**Background**

Many households with hard floors and thin rugs want a robot vacuum cleaner but won't pay for one that maps rooms. We need an entry model: a round, battery-driven cleaner that wanders at random, sweeps dirt in from the edges and sucks it into a bin. We plan 60,000 a year.

**Goals**

- Suction of 1,500 Pa with the inlet sealed.
- 90 minutes of cleaning on a hard floor.
- A 600 ml dust bin for up to 0.1 kg of dirt, lifted out from above without tools.
- Sweep right up to a skirting board.
- Travel at 0.2 m/s or more and cross door strips 5 mm high.
- Notice a frontal touch of 3 N and turn away; stop at stair edges.

**Constraints**

- Body 320 mm wide; only soft sweeping parts may reach further.
- No point higher than 80 mm, to pass under low furniture.
- Mass up to 1.5 kg.
- 7.4 V battery supply, 15 W at most.
- Charged by our stock adapter: 12 V, 1 A, with a 5.5 × 2.1 mm barrel plug.
- With the bin out, a small child's finger (5.6 mm) must not reach the fan.
- Indoor use among dust, hair and grit. The owner must be able to change the battery and the sweeping parts with a screwdriver.
- Factory cost of €30 including the battery, without the adapter.

The designer's answer:

**What the floor asks of the drives**

At 1.5 kg the robot weighs 14.7 N. Two driven wheels on the centreline let it turn on the spot, and a caster in front makes the third support. I estimate 2 N on the caster, which leaves 6.4 N on each wheel. If rugs and dragging bristles cost a fifth of the weight, each wheel must push 1.5 N. At a radius of 28 mm that is 0.04 N·m.

A 5 mm strip is harder. The wheel's lever about the edge is √(28² − 23²) = 16 mm, so each wheel needs 6.4 × 16 = 102 N·mm.

A small brushed motor gives 5,900 rpm and 8 mN·m at stall on 7.4 V. With 72:1 that is 82 rpm without load, or 0.24 m/s, and 8 × 72 × 0.4 = 230 N·mm at stall, taking 40 % efficiency. Spur gears at 3:1 a stage would need four stages. A worm on a 24-tooth wheel and one 18:54 pair does it in two, and lets the motor lie along the arm. The worm also nearly locks, so I need no brake.

At stall the final mesh carries 230 / 13.5 = 17 N. On a 4.7 mm face of module 0.5 that is about 24 MPa in the acetal pinion, which yields at about 65; in steady running it is 4. The 4 mm steel axle runs in two sintered bushes. The wheel overhangs, so the outer one takes 6.4 × 28.7 / 18.4 = 10 N, or 0.6 MPa. At stall the tooth force and the push at the floor can raise that to about 30 N, or 1.9 MPa.

Rigid wheels would hang free as soon as the mouth or a brush hub rides up on something. So each gear case is itself an arm, pivoted 50 mm ahead of the axle, and drops the wheel by 50 × sin 17.5° = 15 mm. Its spring pushes with 8.5 N at 20 mm from the pivot, which is 3.4 N at the wheel. That is less than the 6.4 N it carries, so on a flat floor the arm rests on its upper stop and the ride height is fixed. At full drop each arm works a switch. When both are pressed and the downward sensors see no floor, the robot has been lifted and the drives halt.

**Fitting the bin over the fan**

Height and width are capped, so the bin fights the fan for room. A fan behind the bin would take about 75 mm of the 150 mm length and leave less than 400 ml. Instead the bin straddles the fan: a tunnel in its floor costs only about 170 ml. Air goes from the mouth up a chimney, past a silicone flap, through the bin, mesh and pleated filter, down into the fan and out through vents under the rear.

The fan is a 60 mm impeller on a flat brushless motor. At 15,000 rpm the tips run at π × 0.06 × 250 = 47 m/s. Then ρu² is 2,660 Pa, and 56 % of that is the 1,500 Pa I need. A ring guard with 3.9 mm gaps covers its eye.

A driven brush roller would clean rugs better, but it needs another motor and gearbox and takes length from the bin. The €30 decides: a plain mouth with a flexible vee scraper leads dirt to a throat of 10 × 32 mm. Its 306 mm² passes an estimated 2.4 l/s at 8 m/s, enough for sand: 0.5 mm grains fall at about 4 m/s. The same aim rules out wheel encoders and has all four brushed motors carry one pattern of brass worm.

Two side brushes turn inward at 164 rpm. Their axes lie 91.5 mm off centre and the bristles reach 72 mm, so they pass the body's side by 3.5 mm.

**Keeping the nose down**

The two 18650 cells weigh about 98 g. They lie ahead of the axle, between bin and caster. Behind the bin they would shift the balance back by about 190 N·mm, and a full bin by 30 more. The caster's estimated 2 N at 109 mm gives only 218, so nothing would be left to hold the nose down.

**Feeling walls and stairs**

The bumper covers the front and slides 4 mm on four posts. Two springs hold it out with 2.1 N. Its hooks keep two microswitches pressed, and a blow frees them within 1 mm, at about 2.5 N. No blow lands on a switch, and a broken lead reads as a hit. The rear slots are wide, so a side blow swings the bumper.

Three infrared sensors look down, one at the nose and one ahead of each wheel. The front one lies 33 mm ahead of the caster's contact, which gives 0.14 s at full speed. Infrared pairs behind a dark window see obstacles earlier.

**Making 60,000 a year**

At this volume moulds pay, so housings, covers and bin are injection-moulded ABS: 2.5 mm for the shell and the chassis floor, 2 mm for the walls that stand on it, 1.6 mm for the gear cases and the fan's housing. Most tall walls get 1° of draft and ribs 0.5°. Slides are kept for what can't be drawn straight, such as the lid's hinge eyes and the bumper's window. Worm wheels are acetal for low friction and the final gear is PA6. Worms, axles and the caster stem are turned; foam seals are die-cut. Motors, bushes, switches, screws, cells and bristle tufts are bought.

**Leads, assembly and service**

But for the battery's own, every lead ends in a plug on the main board under the start button, and no two sockets of a side are alike. The fan's lead runs in a channel under the bin. Those of the wheels, drop switches, side cliff sensors and power board lie in slots on the brush drives, the last two also in slotted posts beside the wheels. The wheels' leads have slack where the arms pivot. A small board on the left is to carry the charging socket and main switch.

Nearly everything drops into the chassis from above: cliff sensors, switches, fan, brush drives, wheel units, bumper strip, boards. Caster and mouth go in from below. The shell closes over it with six screws from below; then come bin, lid, bumper, battery and brushes.

The lid opens to 98°, past balance, and stays there. The bin lifts off two magnets by a handle, and its filter turns out by 35°. The battery is behind a door with two screws, each brush is held by one screw, and the caster roller clicks out by hand.

**Check against the brief**

- Width: met, 320 mm at the shell. The bumper's lower edge stands 0.3 mm further forward.
- Height: met, about 75 mm at the lid's finger lip.
- Mass: about 1.4 kg by estimate; to be weighed.
- Suction: 1,500 Pa if the assumed 56 % holds; to be tested with real leakage. If it falls short, the fan must turn faster.
- Run time: 14.8 Wh × 0.9 / 8.5 W = 94 minutes on a hard floor; to be tested. The margin is thin, and at the full 15 W it is 53 minutes. A shortfall calls for cells of higher capacity.
- Supply: 7.4 V met; 15 W missed in a stall as drawn, and to be tested. With wheels at 0.8 A and brushes at 0.35 A each in a stall, and the fan at 1 A, it would be 3.3 × 7.4 = 24 W, so the controller must limit the wheels' current and cut stalled ones off, which isn't in the model yet and leaves 1.7 × 7.4 = 13 W.
- Bin: met. It holds about 660 ml without its filter and about 620 ml with it. Near the top it is about 147 × 140 mm inside, so each millimetre of height is worth 20.6 ml, and a bin 3 mm lower would hold only about 622 − 62 = 560 ml with the filter in. The 0.1 kg of dirt adds 1 N to the magnets' 15 N on the cover's loops, about 1 MPa where ABS yields at 40.
- Emptying without tools: met.
- Sweeping to the skirting: met, 3.5 mm past the side.
- Speed: narrowly missed on rugs, and to be tested. It is 0.24 m/s without load, but the 0.04 N·m reckoned for rugs takes 17 % off that, which leaves 0.198 m/s. The final pair must become faster: 20:52 would give about 0.22.
- 5 mm strips: torque suffices, 102 against 230 N·mm, and mouth and brush hubs clear 7 mm. The wheel needs a grip of about 0.7 on the edge, so this is to be tested. Climbing also unloads the caster, and the whole weight on the edge then turns the nose up with 14.7 × 16 = 235 N·mm, against 218, or 188 with a full bin, so weight must move forward.
- Touch: about 2.5 N from the front; to be tested, also at the sides. If friction adds over 0.5 N, the springs must be softer.
- Stair edges: not shown. Sensing and stopping must fit into 33 mm; to be tested, also on dark floors.
- Child's finger: met, 3.9 mm gaps against 5.6 mm.
- Adapter: the charger takes 12 V, 1 A, but the socket isn't modelled yet; it must fit the 5.5 × 2.1 mm plug.
- Battery and brush changes by screwdriver: met, with two screws and one a brush; two more free the mouth and scraper.
- Dust, hair and grit: open. The brush shafts have felt washers, but the wheel axles still need a seal.
- Cost: not costed; to be priced before release. The plain mouth, random travel, shared worm and moulded ABS serve it.

Two weak points remain. Random travel, as briefed, can leave patches unswept. And a lid forced past its stop tips the robot. The buyer must say whether it may; if not, the lid must unclip.

design.py (build123d, millimetres) builds the pieces and their assembly, and ends with product, the parts list, where each made piece names the folder of its shop programs. Its other words: bodies: what moves as one, the first standing still; joins: how the copies of a body hold; joints: a tree, each at 0 in the pose drawn; stops: copies that meet at the end of a range; couples: gears, screws, belts and cables; followers: pushed along until they touch; rolls: how it runs on the floor; springs: their two ends; cables: drawn only; order: each copy with the way it comes from, and how far; show: about six seconds of the product at work; along: threaded on before the wire is fixed; limbs: a latch, tab or flap that bends as part of its piece; yearly: how many are made in a year; spec: the ratings, loads, sizes and flows of such a product; drives: what moves each axis; tools: tool points with their payload. Part 1 of 4:

FILE: design.py
"""Slim robot vacuum cleaner, 320 mm: two sprung drive wheels, a caster, two side brushes and a suction mouth."""

import functools
import math

from build123d import *


# x is forward, y left, z up. Of each pair the left one is given; the right one is its mirror image.
SIDES = (1, -1)
WALL = 2  # housings
THIN = 1.6  # covers and inner walls
SHELL_T = 2.5
DRAFT = 1
RIB_DRAFT = 0.5

# Outside
BODY_R = 160
FLOOR_Z = 9  # floor clearance
BAND_Z, SPLIT_Z = 25, 28.5  # dark band of the chassis
SEAM_R, SEAM_Z = 139.4, 65  # where the lid meets the rim
LEAN, SLOPE, SHOULDER_R = 7.5, 5, 13.5  # wall from upright, rim from level, and the round between them
SHELL_END_X, BUMPER_END_X = 23.5, 29
LEDGE_R, DECK_Z, SKIRT_Z = (137, 142.6), 62.5, 55  # deck under the lid, and its skirt behind the bumper
LID_R, LID_FRONT_R, LID_STEP_X = 138.8, 133.5, 30
LEDGE_NOTCHES, NOTCH_R, NOTCH_Z = ((22.5, 29), (68, 73.5)), 139.3, 58  # in the ledge, from and to so many degrees off the nose
LID_T, CROWN, LID_EDGE_R = 2.4, 3, 1.8
LIP_X, LIP_TOE_X, LIP_RISE, LIP_R, LIP_BLEND = -134.5, -93, 9.5, 52, 22
REAR_STEP_Y, REAR_STEP_H = 44, 1.7  # rebate in the band, under the lip
BUMPER_T, BUMPER_Z, BUMPER_TOP_R, BUMPER_TRAVEL = 2.7, 26.5, 142.6, 4
RELIEF_X, RELIEF_R = 104.5, 40  # scallop in the bumper, ahead of the button
WINDOW_X, WINDOW_Z = 48, (32.5, 49)
WINDOW_CORNERS = (2, 11)
PANE_PROUD, PANE_SEAT = 0.3, 1.4
BUTTON_X, BUTTON_TOP = 124, 67.2
BUTTON_TRAVEL, BUTTON_FLOAT, BUTTON_GAP = 0.25, 0.5, 0.8  # it rides on its switch, with room above and below
BUTTON_FLANK, BUTTON_FLANK_R = (137, -14.7), 32  # centre and radius of the teardrop's left flank
BUTTON_FRONT_X, BUTTON_FRONT_R = 135, 70
BUTTON_TIP_R, BUTTON_CORNER_R = 10, 5.5
SURROUND_W, SURROUND_TOP, NOTCH_GAP = 1.5, 65.2, 2.9
LAMP_X, LIGHT_PIPE_D = 114, 3.4  # the status lamp, and the rod that leads its light up into the surround

# Lid hinge and catch
HINGE_X, HINGE_Z, HINGE_PIN, HINGE_PIN_Y, HINGE_EYE = 128, 60.8, (2, 16), 19, 2.15
HINGE_CHEEKS, HINGE_LUGS = ((17.9, 21), (23.8, 26.2), (32.6, 35)), ((21.3, 23.5), (30.1, 32.3))
CHEEK_R, CHEEK_DEPTH, CHEEK_REACH = 1.9, 8, 36  # round the pin, below it, and back along the deck
HINGE_SLOT = (124, 134.7, 17.6, 60)  # rear, front, inner and outer end
STOP_ARM, STOP_LAND, LUG_FRONT, LUG_HEEL = 13, 2.5, 4.8, 10  # each lug runs on below the pin as an arm, whose end lies under the deck when the lid is open
LID_OPEN = 98  # ten degrees past balance
MAGNET_AT, MAGNET = (-88, 86), (6, 3)
STRIKE, WIDE_WASHER = (9, 4.3, 0.8), (12, 4.3, 1)
SCOOP_X, SCOOP_R, SCOOP_DEPTH = -117, 42, 4  # finger recess under the lip

# Screws: thread, length, head, head height
CASE_SCREW, GEAR_SCREW, SHORT_SCREW, SWITCH_SCREW = (2.9, 9.5, 5.5, 2.4), (2.2, 9.5, 4.2, 1.8), (2.2, 6.5, 4.2, 1.8), (1.7, 10, 3.2, 1.4)
GUIDE_SCREW, AXLE_SCREW, MOTOR_SCREW = (2.9, 8, 9, 2.4), (2, 6, 4, 1.6), (2, 4, 4, 1.6)
MOUTH_SCREW, FAN_SCREW = (2.2, 5, 4.2, 1.8), (2.2, 6.5, 7, 1.8)
LEAD_IN = 0.3  # chamfer at the mouth of each seat
BOSS, PILOT, CLEAR = 6.4, 2.4, 3.2  # for 2.9 screws
SMALL_BOSS, SMALL_PILOT, SMALL_CLEAR = 5, 1.8, 2.4  # for 2.2 screws

# Chassis
FLOOR_T, FLAT_R, NOSE_R = 2.5, 131, 152
RIB_ANGLES, RIB_TOP = (102, 124, 138, 149, 169), 24  # ribs on the bevel, and under the rim of the shell
FLOOR_TOP = FLOOR_Z + FLOOR_T
TOWERS, TOWER_Z = [(111, 65.5), (-52, 124), (-124, 48)], 44
VENT_X, VENT_W, VENT_PITCH, VENTS = (-126, -112), 3, 6, 12
BAY_X, BAY_Y, BAY_TOP = (51, 90), 40.5, 32  # battery bay
BATTERY_Y, BAY_RIB_Y, BAY_SLOT = -4.5, (31.4, 32.8), (51.6, 56.2, -35.2, -24.8)  # the pack lies to the right of a rib and its plug to the left; the board's lead comes in by the slot
LINE_SOCKET, PLUG, PLUG_DEPTH = (8, 6.6, 10), (10.5, 4.2, 8), 5.5
DOOR_EAR_Y, DOOR_EAR_D, DOOR_EAR_Z = 45.5, 10, 14
BAY_MID = sum(BAY_X) / 2
BATTERY = (37.4, 70.6, 19)  # two 18650 cells side by side, with their protection board
SLOT_X, SLOT_Y, SLOT_R = (20, 30), 16, 4  # suction throat: 2.4 l/s through its 306 mm2 is 8 m/s, at which sand and rice rise
MOUTH, MOUTH_Z, MOUTH_RAMP, MOUTH_SPIGOT = (4, 46, -58, 58, 10), (7.2, 10), 13, 1.2  # its edge is sunk in the floor, and it slopes by 13 degrees all round, to ride over thresholds
MOUTH_SCREW_AT, MOUTH_SEAT_Z = (20, 47.5), 8.8
SCRAPER_KNEE, SCRAPER_TIP, SCRAPER_SLIT = (16.5, 15), (38, 46), 1.8  # a vee that leads the dirt to the throat; slit at its knees, so that it folds
SCRAPER_T, SCRAPER_HEAD, SCRAPER_Z = 1.2, (3.6, 1.1), 0.6

# Ways of the leads
FAN_WAY, FAN_WAY_W, FAN_WAY_TOP, FAN_WAY_TABS = ((-7, 32.3), (44, 46.5)), 4, 13.7, 4  # a channel under the bin, with tabs over it
FENCE_Y, FENCE_TOP = 12, 52  # keeps the leads from under the wall of the bin's well
LEAD_FORK, FORK_TURN, SLOT_DEPTH = (56, 117, 42), 25, 6.5  # place and seat of the slotted post beside each wheel
COMB_AT, COMB_PITCH = (-21, -12), 4.8  # two more such slots on each brush drive

# Bumper guides
STRIP_R = (144.5, 157)
STRIP_Z = (BUMPER_Z, BUMPER_Z + WALL)
TONGUE_X, TONGUE_Y = (116, 119.5), (25, 35, 58.5)  # its edge at the spring, and beside the switch
GUIDES = [(127, 44), (58, 133)]
YAW_TRAVEL, YAW_PLAY = 4.7, 1.4  # room at the rear posts, so that a blow from the side swings the bumper off that side's switch
HOOK_Y, HOOK_W = (48, 54), 4.5  # a hook on each tongue reaches round its switch
BUMPER_POST_R, BUMPER_POST_ANGLES, BUMPER_POST_Z = 149.5, (26, 56), 51
BUMPER_SPRING = {"wire": 0.4, "outer": 5.5, "active_coils": 8, "free_length": 21, "fitted_length": 16}
BUMPER_SPRING_Y, BUMPER_MID_Z = 30, sum(STRIP_Z) / 2
BUMPER_SEAT_X = TONGUE_X[0] - BUMPER_SPRING["fitted_length"]

# Lever microswitches and their places
SWITCH = (12.8, 6.5, 5.8)
SWITCH_PITCH, SWITCH_HINGE, SWITCH_LEVER, SWITCH_LIFT = 6.5, (-5.4, 5.3), 10.8, 12.5
BUMP_SWITCH, DROP_SWITCH = (108.5, 45, BUMPER_MID_Z - SWITCH[2] / 2), (70.5, 105, 18)
# The levers trip at about 8 degrees. The bumper's springs hold the bump switches pressed, and a blow frees them within 1 mm, so none lands on a switch.
SWITCH_HELD = 11
HOOK_X = BUMP_SWITCH[0] - SWITCH_HINGE[1] - SWITCH_LEVER * math.sin(math.radians(SWITCH_LIFT - SWITCH_HELD)) - 0.15

# Gears
MODULE, PRESSURE_ANGLE = 0.5, 20
WORM_D, WORM_L, WORM_BORE, LEAD = 6, 10, 2, math.pi * MODULE
WORM_WHEEL_TEETH, PINION_TEETH, FINAL_TEETH, BRUSH_TEETH = 24, 18, 54, 45
WORM_WHEEL_W, WORM_WHEEL_PLAY = 3.6, 0.03  # its teeth slant at the worm's lead angle; all gear cases are packed with PTFE grease for plastics, NLGI 2

# In a gear case x runs from the axle to the pivot, y up, and z across from the split. Wheel units
WHEEL_Y, WHEEL_R, WHEEL_W, RIM_R, TREADS = 115, 28, 15, 24, 32
CASE_Y, CASE_DEPTH, CASE_ROOM = 93.5, 11, 9.2
PIVOT_X, TRUNNION_D, TRUNNION_END, DROP = 50, 5, 15.5, 17.5
IDLER_ANGLE, IDLER_REACH = 30, MODULE * (PINION_TEETH + FINAL_TEETH) / 2
IDLER = (IDLER_REACH * math.cos(math.radians(IDLER_ANGLE)), IDLER_REACH * math.sin(math.radians(IDLER_ANGLE)))
GEAR_ROOM_R, IDLER_ROOM_R = 14.7, 7.2
WHEEL_MOTOR = {"d": 24.2, "flats": 18.3, "body": 30.8, "cap": 6, "tabs": 3.5, "shaft": 13.6, "boss": 8, "boss_h": 2}
WHEEL_MOTOR_X, CASE_TAIL_X, CASE_HALF = 24.2, 61.1, 13.8
NOSE_EAR, EAR_R = (-19.5, 9), 3
CASE_LIP, DROP_NUB = 0.9, (0.6, -12, -7, 8.6)  # the halves overlap all round; the nub that works the drop switch: height, from, to, length
CASE_SCREWS = [NOSE_EAR, (17.8, -10.1), (50, 16.2)]
GEAR_PIN = (2, 20)
BUSH, BRUSH_BUSH = (4, 8, 4), (6, 8, 4)  # bore, outside and length
PIN_FIT, BUSH_FIT, TYRE_STRETCH = 0.02, 0.06, 0.02  # pins and bushes are so much larger than their holes; the tyre is 2 % under its rim, and grows by 0.4 on it
AXLE_D, AXLE_ENDS, AXLE_FLAT, AXLE_FLAT_FROM, KNURL_D, KNURL = 3.96, (-9, 25.5), 1.55, 15, 4.12, (2, 6.6)
COLLAR_D, COLLAR = 4.8, (8.2, 9)
FINAL_FACE, FINAL_HUB, COMPOUND_HUB, AXLE_TAP, CASE_LEAD_Y = (4, 9), -5, -5, 5.5, 5
WHEEL_SPRING = {"wire": 0.65, "outer": 8, "active_coils": 6, "free_length": 26, "fitted_length": 13}
WHEEL_SPRING_X, SPRING_PEG = 30, (5.4, 3)
ARCH_X, ARCH_Y = (-30, 34, 66), (81.2, 107, 124)  # corners of the wheel opening
ARCH_LEDGE_X = -17.2
COVER_ROOF = WHEEL_R + CASE_HALF + WHEEL_SPRING["fitted_length"]
COVER_EARS = [(-37, 94), (42, 114.5)]

# Side brushes
BRUSH_AT, BRUSH_R, BRUSH_SPIN, TUFTS, TUFT_DROOP, TUFT_TRAIL = (88, 91.5), 72, -7, 2, 15, 11.5  # the tips pass the body's side by 3.5; dragging, they trail their roots
BRUSH_CASE_Z, BRUSH_CASE_TURN, BRUSH_CASE_DEPTH = 27.5, 27, 9.2
BRUSH_WORM_Y = -(MODULE * BRUSH_TEETH + WORM_D) / 2
BRUSH_MOTOR = {"d": 20.1, "flats": 15.1, "body": 25, "cap": 5, "tabs": 3, "shaft": 18, "boss": 6.1, "boss_h": 1.6}
BRUSH_MOTOR_X, BRUSH_TAIL_X, BRUSH_ROOM_R = -13, -43.6, 12.5
BRUSH_BUSH_Z = 2.5
BRUSH_EARS = [(3, 17), (12, -14), (BRUSH_TAIL_X - 3.9, BRUSH_WORM_Y)]
BRUSH_PEGS, PEG_D, PEG_FIT = [(-16, -0.3), (12, -18.5)], 2, 0.04  # they line up the halves and keep them shut
DISH_R, DISH_KNEE_Z, DISH_Z = (30, 18.5, 15), 12.2, 16
BRUSH_HUB_R, BRUSH_HUB_Z, BRUSH_SEAT_Z, BRUSH_HEX = 9.5, (7.3, 14.5), 10.6, 5
BRUSH_ARM_Z = (9.6, 15.4)  # at the arms' ends; the underside is a flat cone, which rides over sills
BRUSH_SHAFT_D, BRUSH_JOURNAL, TUFT_D, TUFT_ROOT, TUFT_Z, BRUSH_ARM_R = 6, 7, 2.5, 8.5, 13.3, 14

# Caster
CASTER_X, TRAIL, ROLLER_R, ROLLER_W = 115, 6, 9, 12
WELL_R, WELL_Z, STEM_BOSS_Z = 18, 25, (24.5, 33)
STEM_D, STEM_Z, STEM_KNURL_D, CLIP, STEM_PLAY = 2.96, (19.6, 35.5), 3.1, (2.3, 6, 0.6), 0.3
ROLLER_PIN, JAW_BARB = (2, 16), 0.35  # the roller clicks out of its fork with its pin, for cleaning

# Cliff sensors
CLIFF_R, CLIFF_ANGLE, CLIFF_Z, CLIFF_CUP, CLIFF_EAR = 142, 80, 22.1, (4.4, 8, 7), 12.5  # the side ones lie behind the brushes' sweep and ahead of the wheels
HOOD_T, CLIFF_BOARD_T, CLIFF_EYE_Y, CLIFF_EYE_D = 1.2, 0.8, 3.75, 4

# Fan
FAN_AT, IMPELLER_R, EYE_R, BLADES = (-35, 3), 30, 18, 9
GUARD_GAP, GUARD_BAR, GUARD_RINGS, GUARD_SPOKES = 3.9, 1.4, 3, 6  # too narrow for a small child's finger (5.6)
FAN_Z, FAN_TOP = 13.5, 29.1
SCROLL_R, SCROLL_STEP, TONGUE_END, OUTLET_X = 33, 3, -12, -75
FAN_EARS, GROMMET = [(-38, 23), (-58, -3.5)], (4.5, 7, 10, 1.2)  # bore, groove, outside, and height of each flange
FAN_MOTOR_D, FAN_BASE_D, FAN_SCREW_R = 22, 26, 8
FAN_BASE_Z = FAN_Z + THIN
FAN_ROTOR_Z, IMPELLER_Z = (18.6, 25.8), (17.2, 28.5)
IMPELLER_RIM_T, IMPELLER_ROOT_T = 1.4, 2.6  # the disc thickens toward the hub, where the blades bend it
FAN_LEAD_AT = (0, 10.5)

BIN_X, BIN_Y, BIN_Z, BIN_CORNER, BIN_T = (-106, 44), 71.5, (14, 56.4), 16, 1.9
BIN_MAGNET_AT, BIN_MAGNET = (-3, 60), (8, 3)
LOOP_Y, LOOP_X, LOOP_L, LUG_DROP, LUG_H = (4.3, 7.3), (0.3, 1.7), 13, 11, 1.05  # two loops of the cover snap over lugs of the bin
THUMB_TAB, LATCH_POCKET_Z = (5, 4.2), 36.6  # each loop flares out and down by so much; floor of its pocket in the well
KEY_X, KEY_DROP = -60, 1.5  # a rib in the bin and a notch in the cover, which therefore fits one way only
TUNNEL_R, TUNNEL_Z = 41.5, 32.7
CHIMNEY_Z, FILTER_R, FILTER_H, FRAME_T, FRAME_FLOOR, FILTER_PACK_H = 39, 31, 11, 1.4, 1.2, 8
OUTLET_R, BAYONET_R, BAYONET_W, BAYONET_T, BAYONET_TURN = 21, 22.6, 7, 1.3, 35  # three lugs of the filter's frame turn under the outlet's rim
FLAP, FLAP_HOLE, FLAP_PEGS = (18.1, 37.6, -18, 18, 3), 1.7, [(33.6, y) for y in (-10, 0, 10)]  # held at the front, it opens toward the dust space
FLAP_T, FLAP_CLAMP_AT, FLAP_HINGE_X, FLAP_OPEN = 0.5, (32.2, 5), 31, 60
HANDLE_X, HANDLE_REACH, HANDLE_R, HANDLE_PIN = -30, 42, 2.1, (2, 8)
HANDLE_Y, HANDLE_EAR_Y = (36, 40.3), (40.6, 44)

# Pads and seals
BATTERY_PAD, FAN_PAD_D, FELT = (22, 15, 3), 14, (13, 6.2, 1.5)  # the pads are firm sponge rubber
# Gaskets and seals are soft polyurethane foam that gives 5 kPa when pressed to two thirds: 4 N under the bin, against 15 N of its magnets.
INLET_GASKET_T, GASKET_W, FAN_GASKET_T, FAN_GASKET = 3.5, 3, 3, (54, 48)
BIN_SEAL_W, BIN_SEAL_T, FILTER_SEAL_W, FILTER_SEAL_T, SQUEEZED = BIN_T + 0.2, 1.5, 3, 3, 2 / 3

# Boards
BOARD_T, BOARD_Z, BOARD_X, BOARD_Y = 1.6, 38, (56, 122, 140), (18, 52)
BOARD_TOP = BOARD_Z + BOARD_T
BOARD_HOLES = [(61, 29), (122, 12.5)]
POWER_X, POWER_Y, POWER_Z, POWER_HOLES = (-22, 16), (129, 153.6), 29, [(-18, 133.5), (8, 133.5)]
JACK_X, MAIN_SWITCH_X, POWER_SOCKET, POWER_REST = -11, 7, (-3, 133), (-3, 150.5)
SOCKET_H, SOCKET_Y = 6, 44
SIDE_SOCKETS = {"brush": 63, "wheel": 71, "drop": 80, "cliff": 90.5, "bump": 99.5}  # along x, on both edges of the main board; no two of a side are alike
SOCKETS = {"battery": (61, -15), "fan": (60.5, 0), "power": (61, 15.5), "front cliff": (133, -13)}
CLIFF_LEAD_Y = -9.4
OBSTACLE_EYES, OBSTACLE_GAP = [((132, 0), 0), ((120, 39), 28), ((120, -39), -28)], 6  # infrared pairs that look out through the window: place and way; from lamp to eye

# Start switch
TACT_SWITCH_W = 6  # body, both ways
TACT_SWITCH_H = 4.3  # height of the button's top over the board
TACT_SWITCH_HB = 3.5  # height of the body over the board
TACT_SWITCH_BUTTON = 3.5  # button diameter
TACT_SWITCH_RIM = 4.3  # height of the button's round part; below H if a square head for a cap stands on it
TACT_SWITCH_SQ = 0.0  # side of the square head, 0 if none
TACT_SWITCH_PX = 8  # terminals apart along x, middle of hole or pad
TACT_SWITCH_PY = 4.5  # terminals apart along y
TACT_SWITCH_LEG = 0.7  # terminal width
TACT_SWITCH_PIN = 0  # terminal length below the board's top, 0 for surface mount
TACT_SWITCH_SPAN = 9  # width over the terminals


def polar(r, angle, about=(0, 0)):
    return about[0] + r * math.cos(math.radians(angle)), about[1] + r * math.sin(math.radians(angle))


def both(*points):
    """Each point of the left side, and its twin on the right."""
    return [(x, side * y, *z) for x, y, *z in points for side in SIDES]


def rect(x0, x1, y0, y1, r=0):
    with BuildSketch() as outline:
        with Locations(((x0 + x1) / 2, (y0 + y1) / 2)):
            size = abs(x1 - x0), abs(y1 - y0)
            RectangleRounded(*size, r) if r else Rectangle(*size)
    return outline.sketch


def disc(r, at=(0, 0)):
    with BuildSketch() as outline:
        with Locations(at):
            Circle(r)
    return outline.sketch


def plan(points, r=0):
    with BuildSketch() as outline:
        Polygon(*points, align=None)
        if r:
            fillet(outline.vertices(), r)
    return outline.sketch


def grown(outline, by):
    with BuildSketch() as larger:
        add(outline)
        if by:
            offset(amount=by, kind=Kind.INTERSECTION)
    return larger.sketch


def drafted(outline, z0, z1, angle=DRAFT):
    """The outline stands at z0 and narrows toward z1; a negative angle widens it."""
    prism = Solid.extrude(Pos(0, 0, z0) * outline.face(), (0, 0, z1 - z0))
    sides = [face for face in prism.faces() if abs(face.normal_at().Z) < 1e-6]
    return prism.draft(sides, Plane((0, 0, z0), z_dir=(0, 0, math.copysign(1, z1 - z0))), angle) if angle else prism


def pocket(outline, mouth, floor, r, angle=DRAFT):
    """A drafted hollow whose floor is rounded into its walls."""
    hollow = drafted(outline, mouth, floor, angle)
    return hollow.fillet(r, hollow.faces().sort_by(Axis.Z)[-1 if floor > mouth else 0].edges())


def block(x0, x1, y0, y1, z0, z1, r=0, angle=DRAFT):
    return drafted(rect(x0, x1, y0, y1, r), z0, z1, angle)


def post(d, z0, z1, angle=RIB_DRAFT):
    """A round boss or core pin, d across at its free end z1 and wider toward its root z0."""
    return drafted(disc(d / 2), z1, z0, -angle)


def cored(d, mouth, end):
    """A cored hole for a screw or a shaft, d across at its mouth."""
    return drafted(disc(d / 2), mouth, end, RIB_DRAFT)


def rod(d, start, end):
    way = Vector(end) - Vector(start)
    return Solid.make_cylinder(d / 2, way.length, Plane(start, z_dir=way))


def turned(points):
    """A solid of revolution about z from its (r, z) corners."""
    return Solid.revolve((Plane.XZ * plan(points)).face(), 360, Axis.Z)


def lead_in(d, z, way=1, size=LEAD_IN):
    """The chamfer of a hole d across, whose mouth lies at z and opens up (1) or down (-1)."""
    return turned([(0, z + way * 0.1), (d / 2 + size + 0.1, z + way * 0.1), (d / 2 - 0.1, z - way * (size + 0.1)), (0, z - way * (size + 0.1))])


def along_y(x, y, z, side=1):
    return Location(Plane((x, side * y, z), (1, 0, 0), (0, side, 0)))


def across(outline, y0, y1, angle=0):
    """An outline in x and z, drawn along y."""
    return Plane.XZ * drafted(outline, -y0, -y1, angle)


# ---- The outside


@functools.cache
def skin(inset=0, bottom=SPLIT_Z):
    """The body that shell and bumper share: a leaning wall, a round shoulder and a rim that rises to the lid."""
    lean, slope = math.radians(LEAN), math.radians(SLOPE)
    wall_foot = lambda z: BODY_R - (z - SPLIT_Z) * math.tan(lean) - inset / math.cos(lean)
    rim_height = lambda r: SEAM_Z - (r - SEAM_R) * math.tan(slope) - inset / math.cos(slope)
    corner_r = BODY_R
    for _ in range(8):
        corner_r = wall_foot(rim_height(corner_r))
    with BuildPart() as body:
        with BuildSketch(Plane.XZ) as profile:
            Polygon((0, bottom), (wall_foot(bottom), bottom), (corner_r, rim_height(corner_r)), (FLAT_R, rim_height(FLAT_R)), (0, rim_height(FLAT_R)), align=None)
            fillet(profile.vertices().sort_by_distance((corner_r, rim_height(corner_r), 0))[0], SHOULDER_R - inset)
        revolve(axis=Axis.Z)
    return body.part


def teardrop(by=0, closed=True):
    """The button's outline, larger all round by so much; not closed, it is the lid's notch."""
    with BuildSketch() as outline:
        add(disc(BUTTON_FLANK_R + by, BUTTON_FLANK))
        add(disc(BUTTON_FLANK_R + by, (BUTTON_FLANK[0], -BUTTON_FLANK[1])), mode=Mode.INTERSECT)
        if closed:
            add(disc(BUTTON_FRONT_R + by, (BUTTON_FRONT_X - BUTTON_FRONT_R, 0)), mode=Mode.INTERSECT)
            fillet([v for v in outline.vertices() if abs(v.Y) > 1], BUTTON_CORNER_R + by)
        fillet(outline.vertices().sort_by(Axis.X)[0], BUTTON_TIP_R + by)
    return outline.sketch


@functools.cache
def crown():
    """All that lies under the lid's top face: a shallow dome, with the finger lip blended into it."""
    reach = BODY_R + 5
    dome_r = (LID_R**2 + CROWN**2) / (2 * CROWN)
    height = lambda r: SEAM_Z + CROWN - dome_r + math.sqrt(dome_r**2 - r**2)
    toe, brim = Vector(LIP_TOE_X, 0, height(LIP_TOE_X)), Vector(LIP_X, 0, height(LIP_X) + LIP_RISE)
    ridge = (brim - toe).normalized()
    below = ridge.cross(Vector(0, 1, 0)) * LIP_R
    with BuildPart() as top:
        with BuildSketch(Plane.XZ):
            with BuildLine():
                Polyline((0, height(0)), (0, TOWER_Z), (reach, TOWER_Z), (reach, height(reach)))
                ThreePointArc((reach, height(reach)), (reach / 2, height(reach / 2)), (0, height(0)))
            make_face()
        revolve(axis=Axis.Z)
        add(Solid.make_cylinder(LIP_R, 100, Plane(toe + below - ridge * 15, x_dir=below, z_dir=ridge)))
        add(block(-BODY_R + 10, BODY_R, -BODY_R, BODY_R, TOWER_Z + 2, SEAM_Z + 30, angle=0), mode=Mode.INTERSECT)
        fillet([e for e in top.edges() if e.geom_type == GeomType.BSPLINE and -BODY_R + 11 < e.center().X < LIP_TOE_X + 1], LIP_BLEND)
    return top.part


def lid_outline():
    with BuildSketch() as outline:
        Circle(LID_R)
        add(rect(LIP_X, LID_STEP_X, -BODY_R, BODY_R), mode=Mode.INTERSECT)
        add(disc(LID_FRONT_R) & rect(0, BODY_R, -BODY_R, BODY_R))
        add(teardrop(NOTCH_GAP, closed=False), mode=Mode.SUBTRACT)
        fillet([v for v in outline.vertices() if abs(v.X - LID_STEP_X) < 0.1], 1.6)
        fillet(outline.vertices().group_by(Axis.X)[0], 40)
        fillet(outline.vertices().group_by(Axis.X)[-1], 1.5)
    return outline.sketch


STOP_X = HINGE_X - STOP_ARM + STOP_LAND  # the deck begins here, behind the lugs


def lug_width(side, y0, y1):
    return block(HINGE_X - 2 * LUG_HEEL, HINGE_X + LUG_HEEL, side * y0, side * y1, HINGE_Z + 3.3, HINGE_Z - STOP_ARM - 1, angle=RIB_DRAFT)


def ahead_of_lid(z):
    return drafted(disc(BODY_R) - disc(LID_FRONT_R), z, SEAM_Z, 0)


def lid_lug(side, y0, y1):
    """A closed eye, with its heel along the lid and its arm below."""
    turn, edge = math.radians(LID_OPEN), math.sqrt(LID_FRONT_R**2 - y0**2) - HINGE_X + 0.05
    land = lambda drop: ((HINGE_Z - DECK_Z + SHELL_T - drop * math.cos(turn)) / math.sin(turn), -drop)  # level with the deck's underside when open
    profile = [(-LUG_HEEL, 3.2), (-LUG_HEEL, 1.8), land(STOP_ARM - STOP_LAND - 0.5), land(STOP_ARM), (LUG_FRONT - 0.1, -STOP_ARM), (LUG_FRONT, 3 - STOP_ARM), (max(edge, 2.6), 0.8), (edge, 1.7), (edge, 2.4), (edge - 2, 3.2)]
    return Pos(HINGE_X, 0, HINGE_Z) * across(plan(profile), side * (y0 - 1), side * (y1 + 1)) & lug_width(side, y0, y1) - ahead_of_lid(DECK_Z)


def lid_edge():
    """What the round takes off the lid's front edge."""
    top = SEAM_Z + CROWN * (1 - ((LID_FRONT_R - LID_EDGE_R) / LID_R) ** 2) + 0.02
    corner = rect(LID_FRONT_R - LID_EDGE_R, LID_FRONT_R + 1, top - LID_EDGE_R + 0.3, top + 1) - disc(LID_EDGE_R, (LID_FRONT_R - LID_EDGE_R + 0.06, top - LID_EDGE_R))
    return Solid.revolve((Plane.XZ * corner).face(), 360, Axis.Z) & block(LID_STEP_X + 1.7, BODY_R, -BODY_R, BODY_R, SKIRT_Z, SEAM_Z + 5, angle=0)


def make_lid():
    with BuildPart() as lid:
        add(drafted(lid_outline(), SKIRT_Z, SEAM_Z + 20, 0))
        add(crown(), mode=Mode.INTERSECT)
        add(Pos(0, 0, -LID_T) * crown(), mode=Mode.SUBTRACT)
        add(lid_edge(), mode=Mode.SUBTRACT)
        add(drafted(teardrop(NOTCH_GAP - 0.4, closed=False), SEAM_Z - 0.9, SEAM_Z + CROWN, -40), mode=Mode.SUBTRACT)  # bevel round the button
        for side in SIDES:  # hinge lugs
            add([lid_lug(side, *lug) for lug in HINGE_LUGS])
            add(along_y(HINGE_X, 0, HINGE_Z, side) * post(HINGE_EYE, HINGE_PIN_Y, HINGE_CHEEKS[-1][1], 0), mode=Mode.SUBTRACT)
        with Locations(*both(MAGNET_AT)):  # seats of the strike washers, on which the shut lid lies
            add(post(STRIKE[0] + 2.6, SEAM_Z - 0.8, DECK_Z))
            add(post(STRIKE[0] + 0.1, DECK_Z - 1, DECK_Z + STRIKE[2] + 0.05, 0), mode=Mode.SUBTRACT)
    return lid.part


def bin_outline(by=0):
    return rect(BIN_X[0] - by, BIN_X[1] + by, -BIN_Y - by, BIN_Y + by, BIN_CORNER + by)


def well_outline(by=0):
    return bin_outline(0.5 + by)


def latch_pocket(by=0):
    """Room at both ends of the bin's well for the loops of its cover."""
    reach, half = LOOP_X[1] + THUMB_TAB[0] + 1.3 + by, LOOP_Y[1] + 0.8 + by
    return block(BIN_X[0] - reach, BIN_X[1] + reach, -half, half, LATCH_POCKET_Z - 0.8 * by, DECK_Z + 1 - by, 1 + by, -DRAFT)


def ahead_of_shell():
    """The room that the shell's wall leaves for the bumper."""
    return block(SHELL_END_X + 0.4, 2 * BODY_R, -2 * BODY_R, 2 * BODY_R, SPLIT_Z - 5, SEAM_Z + 20, angle=-DRAFT)


def scoop(by=0):
    with BuildSketch() as outline:
        add(disc(SEAM_R - 0.6 + by))
        add(disc(SCOOP_R + by, (SCOOP_X - SCOOP_R, 0)), mode=Mode.INTERSECT)
        fillet([v for v in outline.vertices() if abs(v.Y) > 1], 7 + by)
    with BuildPart() as dish:
        add(drafted(outline.sketch, DECK_Z + 0.01, DECK_Z - SCOOP_DEPTH - by, 35))
        fillet(dish.edges().group_by(Axis.Z)[0], 3.5 + by)
    return dish.part


def socket_notches():
    """Openings for the charging plug and the main switch, on the left side."""
    return [block(JACK_X - 5.2, JACK_X + 5.2, POWER_Y[1] - 4, BODY_R + 40, SPLIT_Z - 1, POWER_Z + 13.2, angle=2),
            block(MAIN_SWITCH_X - 7, MAIN_SWITCH_X + 7, POWER_Y[1] - 4, BODY_R + 40, SPLIT_Z - 1, POWER_Z + 9.5, angle=2)]


def well_notch():
    """The fan's outlet passes under the rear wall of the bin's well."""
    return block(BIN_X[0] - 6, BIN_X[0] + 3, -TUNNEL_R - 1, TUNNEL_R + 1, BIN_Z[0] - 1, TUNNEL_Z, angle=3)


def hinge_slot(side):
    """The lid's front edge dips in here, and its lugs swing back."""
    rear, front, inner, outer = HINGE_SLOT
    outline = rect(rear, front, side * inner, side * outer) & disc(LEDGE_R[1] - WALL - 0.3)
    outline += rect(STOP_X, rear + 1, side * (HINGE_CHEEKS[0][1] - 0.2), side * (HINGE_CHEEKS[-1][0] + 0.2))
    return drafted(outline, NOTCH_Z, DECK_Z + 3, -DRAFT)


def ledge_notches():
    ends = lambda first, last: [polar(r, angle) for r, angle in ((NOTCH_R, first), (NOTCH_R + 6, first), (NOTCH_R + 6, last), (NOTCH_R, last))]
    return [drafted(plan([(x, side * y) for x, y in ends(*notch)][::side]), NOTCH_Z, DECK_Z, -DRAFT) for notch in LEDGE_NOTCHES for side in SIDES]


def ledge():
    """The deck's front half, which steps down and runs on under the bumper."""
    inner, outer = LEDGE_R
    under, step = DECK_Z - SHELL_T, DECK_Z - 1.5
    return turned([(0, DECK_Z), (0, under), (inner - 1, under), (inner, step - WALL), (outer - WALL, step - WALL), (outer - WALL + 0.2, SKIRT_Z),
                   (outer, SKIRT_Z), (outer - 0.1, step), (inner + 1.5, step), (inner, DECK_Z)])


def make_shell():
    under = DECK_Z - SHELL_T
    with BuildPart() as shell:
        add(skin())
        add(skin(SHELL_T, SPLIT_Z - 1), mode=Mode.SUBTRACT)
        add(turned([(0, under), (SEAM_R + THIN, under), (SEAM_R + THIN + 0.3, SEAM_Z - 1), (0, SEAM_Z - 1)]))
        add(ahead_of_shell(), mode=Mode.SUBTRACT)
        add(post(2 * SEAM_R, SEAM_Z + 5, DECK_Z), mode=Mode.SUBTRACT)  # recess for the lid
        add(ledge() & block(SHELL_END_X - 2, BODY_R, -BODY_R, BODY_R, DECK_Z, SKIRT_Z - 1))
        for angle in RIB_ANGLES:
            add([Rot(0, 0, side * angle) * block(SEAM_R + 1, BODY_R, -0.55, 0.55, SKIRT_Z - 4, SEAM_Z, angle=-RIB_DRAFT) & skin(1) for side in SIDES])
        # well for the bin
        add([drafted(well_outline(WALL), BIN_Z[0] + 1, DECK_Z - 1, -DRAFT), latch_pocket(WALL)])
        add([drafted(well_outline(), BIN_Z[0], DECK_Z + 1, -DRAFT), latch_pocket()], mode=Mode.SUBTRACT)
        add(well_notch(), mode=Mode.SUBTRACT)
        add(scoop(WALL) & block(-BODY_R, 0, -BODY_R, BODY_R, TOWER_Z, DECK_Z - 1, angle=0))
        add(scoop(), mode=Mode.SUBTRACT)
        with Locations(*both(*TOWERS)):  # bosses of the case screws
            add(post(BOSS, under + 0.5, TOWER_Z))
            add(cored(PILOT + 0.05, TOWER_Z, under - 0.5), mode=Mode.SUBTRACT)
        with Locations(*both(MAGNET_AT)):
            add(post(MAGNET[0] + 3.2, under + 0.5, DECK_Z - MAGNET[1] - THIN))
            add(post(MAGNET[0] + 0.1, DECK_Z + 1, DECK_Z - MAGNET[1], 0), mode=Mode.SUBTRACT)
        add([Pos(x, 0) * post(d, DECK_Z + 1, under - 1, 0) for x, d in ((BUTTON_X, 9.1), (LAMP_X, LIGHT_PIPE_D + 0.6))], mode=Mode.SUBTRACT)
        add(ledge_notches(), mode=Mode.SUBTRACT)
        for side in SIDES:  # hinge cheeks
            add(hinge_slot(side), mode=Mode.SUBTRACT)
            add([hinge_cheek(side, *cheek) for cheek in HINGE_CHEEKS])
            add(hinge_bore(side), mode=Mode.SUBTRACT)
        add(socket_notches(), mode=Mode.SUBTRACT)
    return shell.part


def hinge_cheek(side, y0, y1):
    """A rib under the deck that reaches into the hinge slot, round about the pin."""
    top, under = DECK_Z - HINGE_Z, DECK_Z - SHELL_T - HINGE_Z
    with BuildSketch() as profile:
        Polygon((-CHEEK_REACH, under + 0.5), (-CHEEK_REACH, under - 0.5), (-STOP_ARM, -CHEEK_DEPTH), (0, -CHEEK_DEPTH), polar(CHEEK_R, -14), (0, top), (-STOP_ARM, top), (-STOP_ARM, under + 0.5), align=None)
        Circle(CHEEK_R)
    width = block(HINGE_X - 2 * CHEEK_REACH, HINGE_X + 5, side * y0, side * y1, DECK_Z + 1, HINGE_Z - CHEEK_DEPTH - 1, angle=RIB_DRAFT)
    return Pos(HINGE_X, 0, HINGE_Z) * across(profile.sketch, side * (y0 - 1), side * (y1 + 1)) & width


def hinge_bore(side):
    """The pin is pressed in from outside until it meets the floor in the inner cheek."""
    mouth, d = HINGE_CHEEKS[-1][1], HINGE_PIN[0] - PIN_FIT
    return along_y(HINGE_X, 0, HINGE_Z, side) * (post(d, HINGE_PIN_Y, mouth, 0) + lead_in(d, mouth))


def window_outline(by=0):
    """The window as seen from the side; it opens a little toward the front, for the slide's draft."""
    x, front = WINDOW_X - by, BODY_R + 40
    low, high, flare = WINDOW_Z[0] - by, WINDOW_Z[1] + by, (front - x) * math.tan(math.radians(0.6))
    with BuildSketch() as outline:
        Polygon((x, low), (front, low - flare), (front, high + flare), (x, high), align=None)
        lower, upper = outline.vertices().group_by(Axis.X)[0].sort_by(Axis.Y)
        fillet(lower, max(WINDOW_CORNERS[0] + by, 0.5))
        fillet(outline.vertices().sort_by_distance(upper)[0], WINDOW_CORNERS[1] + by)
    return across(outline.sketch, -BODY_R - 5, BODY_R + 5)


def window_room():
    """The rebate for the pane, and the opening inside it."""
    return [window_outline() - skin(PANE_SEAT, BUMPER_Z), window_outline(-2.5) - skin(BUMPER_T + 0.5, BUMPER_Z)]


def behind_bumper():
    return block(-2 * BODY_R, BUMPER_END_X - 0.3, -2 * BODY_R, 2 * BODY_R, BUMPER_Z - 2, SEAM_Z + 20, angle=-DRAFT)


BUMPER_POSTS = both(*[polar(BUMPER_POST_R, angle) for angle in BUMPER_POST_ANGLES])


def make_bumper():
    with BuildSketch() as opening:
        Circle(BUMPER_TOP_R)
        add(disc(RELIEF_R, (RELIEF_X, 0)))
        fillet([v for v in opening.vertices() if abs(v.Y) > 1], 15)
        add(rect(-BODY_R, BUMPER_END_X + 0.45, -BODY_R, BODY_R))
        fillet([v for v in opening.vertices() if abs(v.X - BUMPER_END_X - 0.45) < 0.1 and abs(v.Y) < BODY_R - 1], 5)
    with BuildPart() as bumper:
        add(skin(0, BUMPER_Z))
        add(skin(BUMPER_T, BUMPER_Z - 1), mode=Mode.SUBTRACT)
        add(behind_bumper(), mode=Mode.SUBTRACT)
        add(drafted(opening.sketch & disc(BUMPER_TOP_R + 5), SKIRT_Z, SEAM_Z + 2, 0), mode=Mode.SUBTRACT)
        for room in window_room():
            add(room, mode=Mode.SUBTRACT)
        add([Pos(at) * post(SMALL_BOSS, SEAM_Z, BUMPER_POST_Z) & skin(1) for at in BUMPER_POSTS])
        with Locations(*BUMPER_POSTS):
            add(cored(SMALL_PILOT + 0.05, BUMPER_POST_Z, BUMPER_POST_Z + 6.5), mode=Mode.SUBTRACT)
    return bumper.part


def make_window():
    with BuildPart() as pane:
        add(window_outline(-0.15))
        add(skin(-PANE_PROUD, BUMPER_Z), mode=Mode.INTERSECT)
        add(skin(PANE_SEAT, BUMPER_Z), mode=Mode.SUBTRACT)
    return pane.part


SURROUND_FLOOR = DECK_Z + 1
STEM_END = BOARD_TOP + TACT_SWITCH_H + GUIDE_SCREW[3]
GUIDE_END, GUIDE_TOP_Z = STEM_END + BUTTON_FLOAT, BUTTON_TOP - THIN - 2 * BUTTON_TRAVEL


def make_button():
    foot = SURROUND_FLOOR + BUTTON_GAP
    with BuildPart() as button:
        add(drafted(teardrop(), foot, BUTTON_TOP))
        fillet(button.edges().group_by(Axis.Z)[-1], 1)
        add(pocket(teardrop(-1.4), foot, BUTTON_TOP - THIN, 0.5), mode=Mode.SUBTRACT)
        with Locations((BUTTON_X, 0)):  # stem
            add(post(5.8, BUTTON_TOP - 1, STEM_END))
            add(cored(PILOT + 0.05, STEM_END, BUTTON_TOP - THIN - 0.2), mode=Mode.SUBTRACT)
    return button.part


def make_button_surround():
    with BuildPart() as surround:
        add(drafted(teardrop(SURROUND_W), DECK_Z, SURROUND_TOP))
        add(drafted(teardrop(0.25), SURROUND_FLOOR, SURROUND_TOP + 1, -DRAFT), mode=Mode.SUBTRACT)
        with Locations((BUTTON_X, 0)):  # guide of the stem
            add([drafted(disc(4.5), DECK_Z, GUIDE_END, RIB_DRAFT), drafted(disc(4.5), SURROUND_FLOOR, GUIDE_TOP_Z)])
            add(post(6.1, GUIDE_TOP_Z + 1, GUIDE_END), mode=Mode.SUBTRACT)
        with Locations((LAMP_X, 0)):  # light pipe, whose cone throws the light out into the rim
            add(post(LIGHT_PIPE_D, DECK_Z, BOARD_TOP + 2))
            add(turned([(0, SURROUND_FLOOR - 1.3), (1.4, SURROUND_FLOOR + 0.1), (0, SURROUND_FLOOR + 0.1)]), mode=Mode.SUBTRACT)
    return surround.part



CLIFF_PLACES = [Rot(0, 0, angle) * Pos(CLIFF_R, 0, CLIFF_Z) * Rot(0, 0, flip) for angle, flip in ((0, 0), (CLIFF_ANGLE, 180), (-CLIFF_ANGLE, 0))]
BRUSH_CASE_PLACES = {side: Pos(BRUSH_AT[0], side * BRUSH_AT[1], BRUSH_CASE_Z) * Rot(0, 0, side * BRUSH_CASE_TURN) for side in SIDES}
BRUSH_SCREWS = [tuple((BRUSH_CASE_PLACES[side] * Pos(x, side * y)).position)[:2] for side in SIDES for x, y in BRUSH_EARS]
FAN_SCREWS = [(FAN_AT[0] + x, FAN_AT[1] + y) for x, y in FAN_EARS]
FAN_EAR_Z = FAN_TOP - THIN
GROMMET_Z = (FAN_EAR_Z - GROMMET[3], FAN_TOP + GROMMET[3])
PLUG_AT = (BAY_MID + (PLUG_DEPTH - PLUG[0] - LINE_SOCKET[0]) / 2, BAY_RIB_Y[1] + 0.3 + LINE_SOCKET[1] / 2, FLOOR_Z + WALL + LINE_SOCKET[2] / 2)
DOOR_SCREWS = both((BAY_MID, DOOR_EAR_Y))
BIN_RESTS = both(MOUTH_SCREW_AT, (BIN_X[0] + 20, BIN_Y - 10))  # the front pair also takes the mouth's screws
NOSE_TOP = BUMPER_Z - 0.15
NOSE_DROP = (NOSE_EAR[0] - PIVOT_X) * math.sin(math.radians(DROP)) + NOSE_EAR[1] * math.cos(math.radians(DROP))


def dish(inset=0, top=SPLIT_Z):
    """The chassis as a solid: a flat floor, a bevel that climbs thresholds, and the band."""
    bevel = math.atan2(BAND_Z - FLOOR_Z, BODY_R - 1 - FLAT_R)
    shift = inset * math.tan(bevel / 2)
    return turned([(0, FLOOR_Z + inset), (FLAT_R - shift, FLOOR_Z + inset), (BODY_R - 1 - 1.5 * inset, BAND_Z + 0.3 * inset), (BODY_R - 0.4 - 1.5 * inset, top), (0, top)])


def arch_outline(side, by=0):
    """The opening for a wheel and its arm."""
    (rear, middle, front), (inner, step, outer) = ARCH_X, ARCH_Y
    corners = [(rear - by, inner - by), (front + by, inner - by), (front + by, step + by), (middle + by, step + by), (middle + by, outer + by), (rear - by, outer + by)]
    return plan([(x, side * y) for x, y in corners][::side], 2)


def bay_outline(by=0):
    return rect(BAY_X[0] - by, BAY_X[1] + by, -BAY_Y - by, BAY_Y + by, 2 + by)


def mouth_outline(by=0):
    x0, x1, y0, y1, r = MOUTH
    return rect(x0 - by, x1 + by, y0 - by, y1 + by, r + by)


def door_ears(by=0):
    half = DOOR_EAR_D / 2 + by
    return rect(BAY_MID - half, BAY_MID + half, -DOOR_EAR_Y - half, DOOR_EAR_Y + half, half - 0.1)


def slot_outline(by=0):
    return rect(SLOT_X[0] - by, SLOT_X[1] + by, -SLOT_Y - by, SLOT_Y + by, SLOT_R + by)


def hollows(by=0):
    """What is sunk into the chassis from below, larger by so much: battery bay, caster well, brush dishes and screw towers."""
    foot = FLOOR_Z + by / 2
    rooms = [drafted(bay_outline(by), foot, BAY_TOP + by), Pos(CASTER_X, 0) * drafted(disc(WELL_R + by), foot, WELL_Z + by)]
    rooms += [drafted(door_ears(by + 0.3), foot, DOOR_EAR_Z + by)]
    rooms += [Pos(at) * turned([(0, foot), (DISH_R[0] + 2 * by, foot), (DISH_R[1] + 0.55 * by, DISH_KNEE_Z + 0.9 * by), (DISH_R[2] + 0.4 * by, DISH_Z + by), (0, DISH_Z + by)]) for at in both(BRUSH_AT)]
    rooms += [Pos(at) * post(6.2 + 1.6 * by, foot, TOWER_Z - WALL + by, DRAFT) for at in both(*TOWERS)]
    return rooms


def cliff_outline(by=0):
    return rect(-CLIFF_CUP[0] - by, CLIFF_CUP[0] + by, -CLIFF_CUP[1] - by, CLIFF_CUP[1] + by, 2 + by)


def trunnion_seats(side):
    return rod(TRUNNION_D + 0.3, (PIVOT_X, side * (ARCH_Y[0] - 4), WHEEL_R), (PIVOT_X, side * (ARCH_Y[1] + 4), WHEEL_R))


def at_each(points, solid):
    return [Pos(at) * solid for at in points]


def switch_stand(x, y, z):
    """Two posts and a web under a microswitch: one post ends in a pin, the other takes a screw."""
    pin, screw = (x, y - SWITCH_PITCH / 2), (x, y + SWITCH_PITCH / 2)
    return [block(x - 0.6, x + 0.6, pin[1], screw[1], z, FLOOR_Z + 1, angle=-RIB_DRAFT), *at_each([pin, screw], post(3.8, FLOOR_Z + 1, z)), Pos(pin) * post(1.85, z, z + 4)]


def spring_seat(y):
    """A channel that takes the rear end of a bumper spring, with a rib under it."""
    x, top = BUMPER_SEAT_X, BUMPER_MID_Z + 3.5
    channel = rect(x - THIN, x + 5, y - 4.4, y + 4.4) - rect(x, x + 6, y - 3, y + 3)
    return [drafted(channel, top, FLOOR_Z + 1, -RIB_DRAFT), block(x - 1, x + 4, y - 0.6, y + 0.6, BUMPER_MID_Z - BUMPER_SPRING["outer"] / 2 - 0.05, FLOOR_Z + 1, angle=-RIB_DRAFT)]


def prongs(places, seat, length):
    """Leads are pressed in between these, past their nibs; they run along x."""
    top = seat + SLOT_DEPTH
    prong = plan([(-0.65, seat - 0.5), (0.65, seat - 0.5), (0.55, top - 1.6), (0.75, top - 1), (0.4, top), (-0.4, top), (-0.75, top - 1), (-0.55, top - 1.6)])
    return [Pos(0, y) * Rot(0, 0, 90) * across(prong, -length, length) & block(-length / 2, length / 2, y - 1, y + 1, seat - 0.5, top + 1, angle=RIB_DRAFT) for y in places]


def lead_fork(side):
    x, y, seat = LEAD_FORK
    half = COMB_PITCH / 2
    stand = drafted(rect(-1.5, 1.5, -half - 0.7, -half + 0.7) + rect(-1.5, 1.5, half - 0.7, half + 0.7) + rect(-0.6, 0.6, -half, half), seat, FLOOR_Z + 1, -RIB_DRAFT)
    return [Pos(x, side * y) * Rot(0, 0, -side * FORK_TURN) * solid for solid in (stand, *prongs((-half, half), seat, 2.9))]


FAN_WAY_RUN = Vector(FAN_WAY[1]) - Vector(FAN_WAY[0])
FAN_WAY_PLACE = Location(Plane(FAN_WAY[0], x_dir=FAN_WAY_RUN, z_dir=(0, 0, 1)))
FAN_WAY_TAB_PLACES = [FAN_WAY_PLACE * Pos((k + 0.5) * FAN_WAY_RUN.length / FAN_WAY_TABS, 0) * Rot(0, 0, 180 * k) for k in range(FAN_WAY_TABS)]

def fan_way():
    """Two ribs for the fan's lead, and tabs that reach over it from either side in turn."""
    half = FAN_WAY_W / 2
    ribs = [FAN_WAY_PLACE * block(0, FAN_WAY_RUN.length, side * half, side * (half + 1.2), FLOOR_Z + 1, FAN_WAY_TOP, angle=0) for side in SIDES]
    return ribs + [place * block(-2, 2, -0.6, half + 0.5, FAN_WAY_TOP - 1, FAN_WAY_TOP, angle=0) for place in FAN_WAY_TAB_PLACES]


def fan_way_windows():
    return [place * block(-2.3, 2.3, -0.9, FAN_WAY_W / 2, FAN_WAY_TOP - 1, FLOOR_Z - 1, angle=-DRAFT) for place in FAN_WAY_TAB_PLACES]


@functools.cache
def chassis_fittings():
    """Walls, towers and bosses that stand in the dish."""
    foot = FLOOR_Z + 1
    with BuildPart() as fittings:
        add(hollows(WALL))
        add([drafted(arch_outline(side, WALL), WHEEL_R, foot, -RIB_DRAFT) for side in SIDES] + at_each(both(*COVER_EARS), post(BOSS, foot, WHEEL_R)))
        add(spring_seat(BUMPER_SPRING_Y) + spring_seat(-BUMPER_SPRING_Y) + [solid for at in both(BUMP_SWITCH, DROP_SWITCH) for solid in switch_stand(*at)])
        add(at_each(both(*GUIDES), post(BOSS, foot, STRIP_Z[1] + 0.2) + drafted(rect(-0.6, 0.6, -6.5, 6.5) + rect(-6, 6, -0.6, 0.6), NOSE_TOP, foot, -RIB_DRAFT)))
        add(at_each(both(BIN_MAGNET_AT), post(BIN_MAGNET[0] + 3.2, foot, BIN_Z[0])) + [Pos(POWER_REST) * post(3.6, foot, POWER_Z)])
        add([solid for points, top in ((BRUSH_SCREWS, BRUSH_CASE_Z - WALL), (POWER_HOLES, POWER_Z), (BIN_RESTS, BIN_Z[0]), (DOOR_SCREWS, DOOR_EAR_Z + 9.5), (both(*BOARD_HOLES), BOARD_Z))
             for solid in at_each(points, post(SMALL_BOSS, foot, top))])
        add(at_each(FAN_SCREWS, post(GROMMET[0] - 0.05, foot, GROMMET_Z[1]) + drafted(rect(-4.5, 4.5, -0.6, 0.6) + rect(-0.6, 0.6, -4.5, 4.5), GROMMET_Z[0], foot, -RIB_DRAFT)))
        add(fan_way() + lead_fork(1) + lead_fork(-1))
        add([block(BAY_X[0] - 1.4, BAY_X[0] - 0.2, side * FENCE_Y, side * (BAY_Y - 2), FENCE_TOP, BAY_TOP + 1, angle=-RIB_DRAFT) for side in SIDES])
        add(Pos(CASTER_X, 0) * post(7, WELL_Z, STEM_BOSS_Z[1]))
        add([Rot(0, 0, side * angle) * block(FLAT_R, BODY_R, -0.6, 0.6, RIB_TOP, foot, angle=-RIB_DRAFT) for angle in RIB_ANGLES for side in SIDES])
        collar = drafted(cliff_outline(1.55), 0, foot - CLIFF_Z, -DRAFT) + Pos(0, CLIFF_EAR) * post(SMALL_BOSS, foot - CLIFF_Z, 0)
        add([place * collar for place in CLIFF_PLACES])
        add(dish(1, FENCE_TOP + 1), mode=Mode.INTERSECT)
    return fittings.part


def chassis_pilots():
    """Holes for screws, cored a little deeper than the screws reach."""
    switches = [(x, y + SWITCH_PITCH / 2, z) for x, y, z in both(BUMP_SWITCH, DROP_SWITCH)]
    holes = [(PILOT, both(*GUIDES), STRIP_Z[1] + 0.2, 9), (PILOT, both(*COVER_EARS), WHEEL_R, 10), (SMALL_PILOT, FAN_SCREWS, GROMMET_Z[1], 8), (SMALL_PILOT, POWER_HOLES, POWER_Z, 8),
             (SMALL_PILOT, BRUSH_SCREWS, BRUSH_CASE_Z - WALL, 8), (SMALL_PILOT, both(BOARD_HOLES[0]), BOARD_Z, 5.5), (SMALL_PILOT, both(BOARD_HOLES[1]), BOARD_Z, 8),
             (SMALL_PILOT, BIN_RESTS[2:], BIN_Z[0], 2.5), (SMALL_PILOT, BIN_RESTS[:2], MOUTH_Z[1], -5), (SMALL_PILOT, DOOR_SCREWS, DOOR_EAR_Z, -8.1)]
    return ([Pos(at) * cored(d + 0.05, mouth, mouth - depth) for d, points, mouth, depth in holes for at in points] + [Pos(x, y) * cored(1.4, z, z - 6) for x, y, z in switches]
            + at_each(both(*COVER_EARS, GUIDES[0]), post(2.8, FLOOR_Z, WHEEL_R - 11.5, DRAFT))  # cored from below
            + at_each(both(*TOWERS), post(CLEAR, TOWER_Z - 3, TOWER_Z, 0)) + [place * Pos(0, CLIFF_EAR) * cored(SMALL_PILOT, 0, -5) for place in CLIFF_PLACES])


def chassis_openings():
    through = lambda outline: drafted(outline, FLOOR_Z - 1, FLOOR_TOP + 0.2, 0)
    openings = [through(slot_outline(MOUTH_SPIGOT + 0.15)), drafted(mouth_outline(0.15), FLOOR_Z - 1, MOUTH_Z[1], 0), *fan_way_windows()]
    openings += [through(rect(*VENT_X, y - VENT_W / 2, y + VENT_W / 2, 1.2)) for y in [(k - (VENTS - 1) / 2) * VENT_PITCH for k in range(VENTS)]]
    for side in SIDES:
        x, y, z = DROP_SWITCH
        openings += [through(arch_outline(side) - rect(ARCH_X[0] - 1, ARCH_LEDGE_X, side * (ARCH_Y[0] - 1), side * (ARCH_Y[1] - 2))), trunnion_seats(side),
                     block(ARCH_X[2] - 3, ARCH_X[2] + WALL + 0.4, side * (y - 7), side * (y + 7), z, WHEEL_R + 1, angle=-DRAFT)]  # the drop switch looks through the wall
    openings += [place * drafted(cliff_outline(0.15), 0.1, FLOOR_Z - CLIFF_Z, RIB_DRAFT) for place in CLIFF_PLACES]
    openings += [place * drafted(grown(cliff_board_outline(), 0.3), 0, 3, 0) for place in CLIFF_PLACES]
    openings += at_each(BUMPER_POSTS, post(6.4, SPLIT_Z, FLOOR_Z))  # the driver reaches the bumper's screws through these
    openings += at_each(both(BRUSH_AT), post(9.6, DISH_Z + 3, DISH_Z - 1, 0))
    openings += at_each(both(BIN_MAGNET_AT), post(BIN_MAGNET[0] + 0.1, BIN_Z[0] + 1, BIN_Z[0] - BIN_MAGNET[1], 0))
    return openings + [Pos(CASTER_X, 0) * (post(3.08, STEM_BOSS_Z[1] + 1, STEM_BOSS_Z[0]) + lead_in(3.08, STEM_BOSS_Z[0], -1)), block(*BAY_SLOT, BAY_TOP - 0.5, BAY_TOP + 3, 1, 0)]


def bay_ribs():
    """One rib holds the pack endwise, and one keeps the plug down on the door."""
    return [block(BAY_MID - 8, BAY_MID + 8, *BAY_RIB_Y, BAY_TOP + 0.5, FLOOR_Z + WALL + 1, angle=RIB_DRAFT),
            block(PLUG_AT[0] + 3.3, PLUG_AT[0] + 4.7, BAY_RIB_Y[0] + 0.5, BAY_Y + 0.5, BAY_TOP + 0.5, PLUG_AT[2] + LINE_SOCKET[2] / 2 + 0.2, angle=RIB_DRAFT)]


def nose_room():
    return block(SHELL_END_X + 0.3, 2 * BODY_R, -2 * BODY_R, 2 * BODY_R, FLOOR_Z, SPLIT_Z + 5, angle=-DRAFT)


def make_chassis():
    nose, stop_z = nose_room(), WHEEL_R + NOSE_DROP - EAR_R
    with BuildPart() as chassis:
        add(dish())
        add(turned([(0, SPLIT_Z), (BODY_R - SHELL_T - 0.25, SPLIT_Z), (BODY_R - SHELL_T - 0.55, SPLIT_Z + 2), (0, SPLIT_Z + 2)]))  # lip that locates the shell
        add(block(-BODY_R - 1, -FLAT_R, -REAR_STEP_Y, REAR_STEP_Y, BAND_Z - 2, BAND_Z + REAR_STEP_H) - post(2 * BODY_R - 3.6, BAND_Z + 5, BAND_Z - 3, 5), mode=Mode.SUBTRACT)
        add(nose - post(2 * NOSE_R, FLOOR_Z, NOSE_TOP, DRAFT), mode=Mode.SUBTRACT)  # the nose is cut back for the bumper
        add(dish(FLOOR_T, SPLIT_Z + 3) - (nose.moved(Pos(-WALL, 0)) - post(2 * (NOSE_R - WALL), SPLIT_Z + 6, FLOOR_Z, DRAFT)), mode=Mode.SUBTRACT)
        add(chassis_fittings())
        add(hollows() + [drafted(arch_outline(side), FLOOR_TOP, WHEEL_R + 1, -RIB_DRAFT) for side in SIDES], mode=Mode.SUBTRACT)
        add([block(ARCH_X[0] + 6, ARCH_LEDGE_X, side * (CASE_Y - 2), side * (CASE_Y + 2), FLOOR_TOP, stop_z, angle=0) for side in SIDES]  # lower stops of the wheel arms
            + [Pos(CASTER_X, 0) * post(6, WELL_Z + 1, STEM_BOSS_Z[0])])
        add(bay_ribs())
        add(chassis_openings() + chassis_pilots(), mode=Mode.SUBTRACT)
    return chassis.part


def make_battery_door():
    with BuildPart() as door:
        add(drafted(bay_outline(-0.25) + door_ears(), FLOOR_Z, FLOOR_Z + WALL, 0))
        with Locations(*DOOR_SCREWS):
            add(post(DOOR_EAR_D - 0.8, FLOOR_Z + 1, DOOR_EAR_Z, DRAFT))
            add(post(6, FLOOR_Z - 1, DOOR_EAR_Z - WALL, DRAFT), mode=Mode.SUBTRACT)
            add(post(SMALL_CLEAR, FLOOR_Z, DOOR_EAR_Z + 1, 0), mode=Mode.SUBTRACT)
    return door.part


def make_battery():
    with BuildPart() as pack:
        Box(*BATTERY, align=(Align.CENTER, Align.CENTER, Align.MIN))
        fillet(pack.edges().filter_by(Axis.Y), BATTERY[2] / 2 - 0.5)
    return pack.part


def make_battery_socket():
    """Line socket, open toward +x, with a window for the plug's barb."""
    length, wide, high = LINE_SOCKET
    with BuildPart() as socket:
        Box(*LINE_SOCKET, align=(Align.MIN, Align.CENTER, Align.CENTER))
        add(block(length - PLUG_DEPTH, length, -PLUG[1] / 2 - 0.05, PLUG[1] / 2 + 0.05, -PLUG[2] / 2 - 0.05, PLUG[2] / 2 + 0.05, angle=0), mode=Mode.SUBTRACT)
        add(block(length - PLUG_DEPTH, length - 2.95, 0, wide, -1.7, 1.7, angle=0), mode=Mode.SUBTRACT)
    return socket.part


def make_battery_plug():
    tip, face = LINE_SOCKET[0] - PLUG_DEPTH, PLUG[1] / 2
    with BuildPart() as plug:
        with Locations((tip, 0)):
            Box(*PLUG, align=(Align.MIN, Align.CENTER, Align.CENTER))
        add(drafted(plan([(tip + 0.3, face), (LINE_SOCKET[0] - 3, face), (LINE_SOCKET[0] - 3, face + 0.4)]), -1.5, 1.5, 0))
    return plug.part


def sheet(outline, thickness):
    with BuildPart() as cut:
        extrude(outline, thickness)
    return cut.part


def make_battery_pad():
    return sheet(rect(-BATTERY_PAD[0] / 2, BATTERY_PAD[0] / 2, -BATTERY_PAD[1] / 2, BATTERY_PAD[1] / 2, 3), BATTERY_PAD[2])
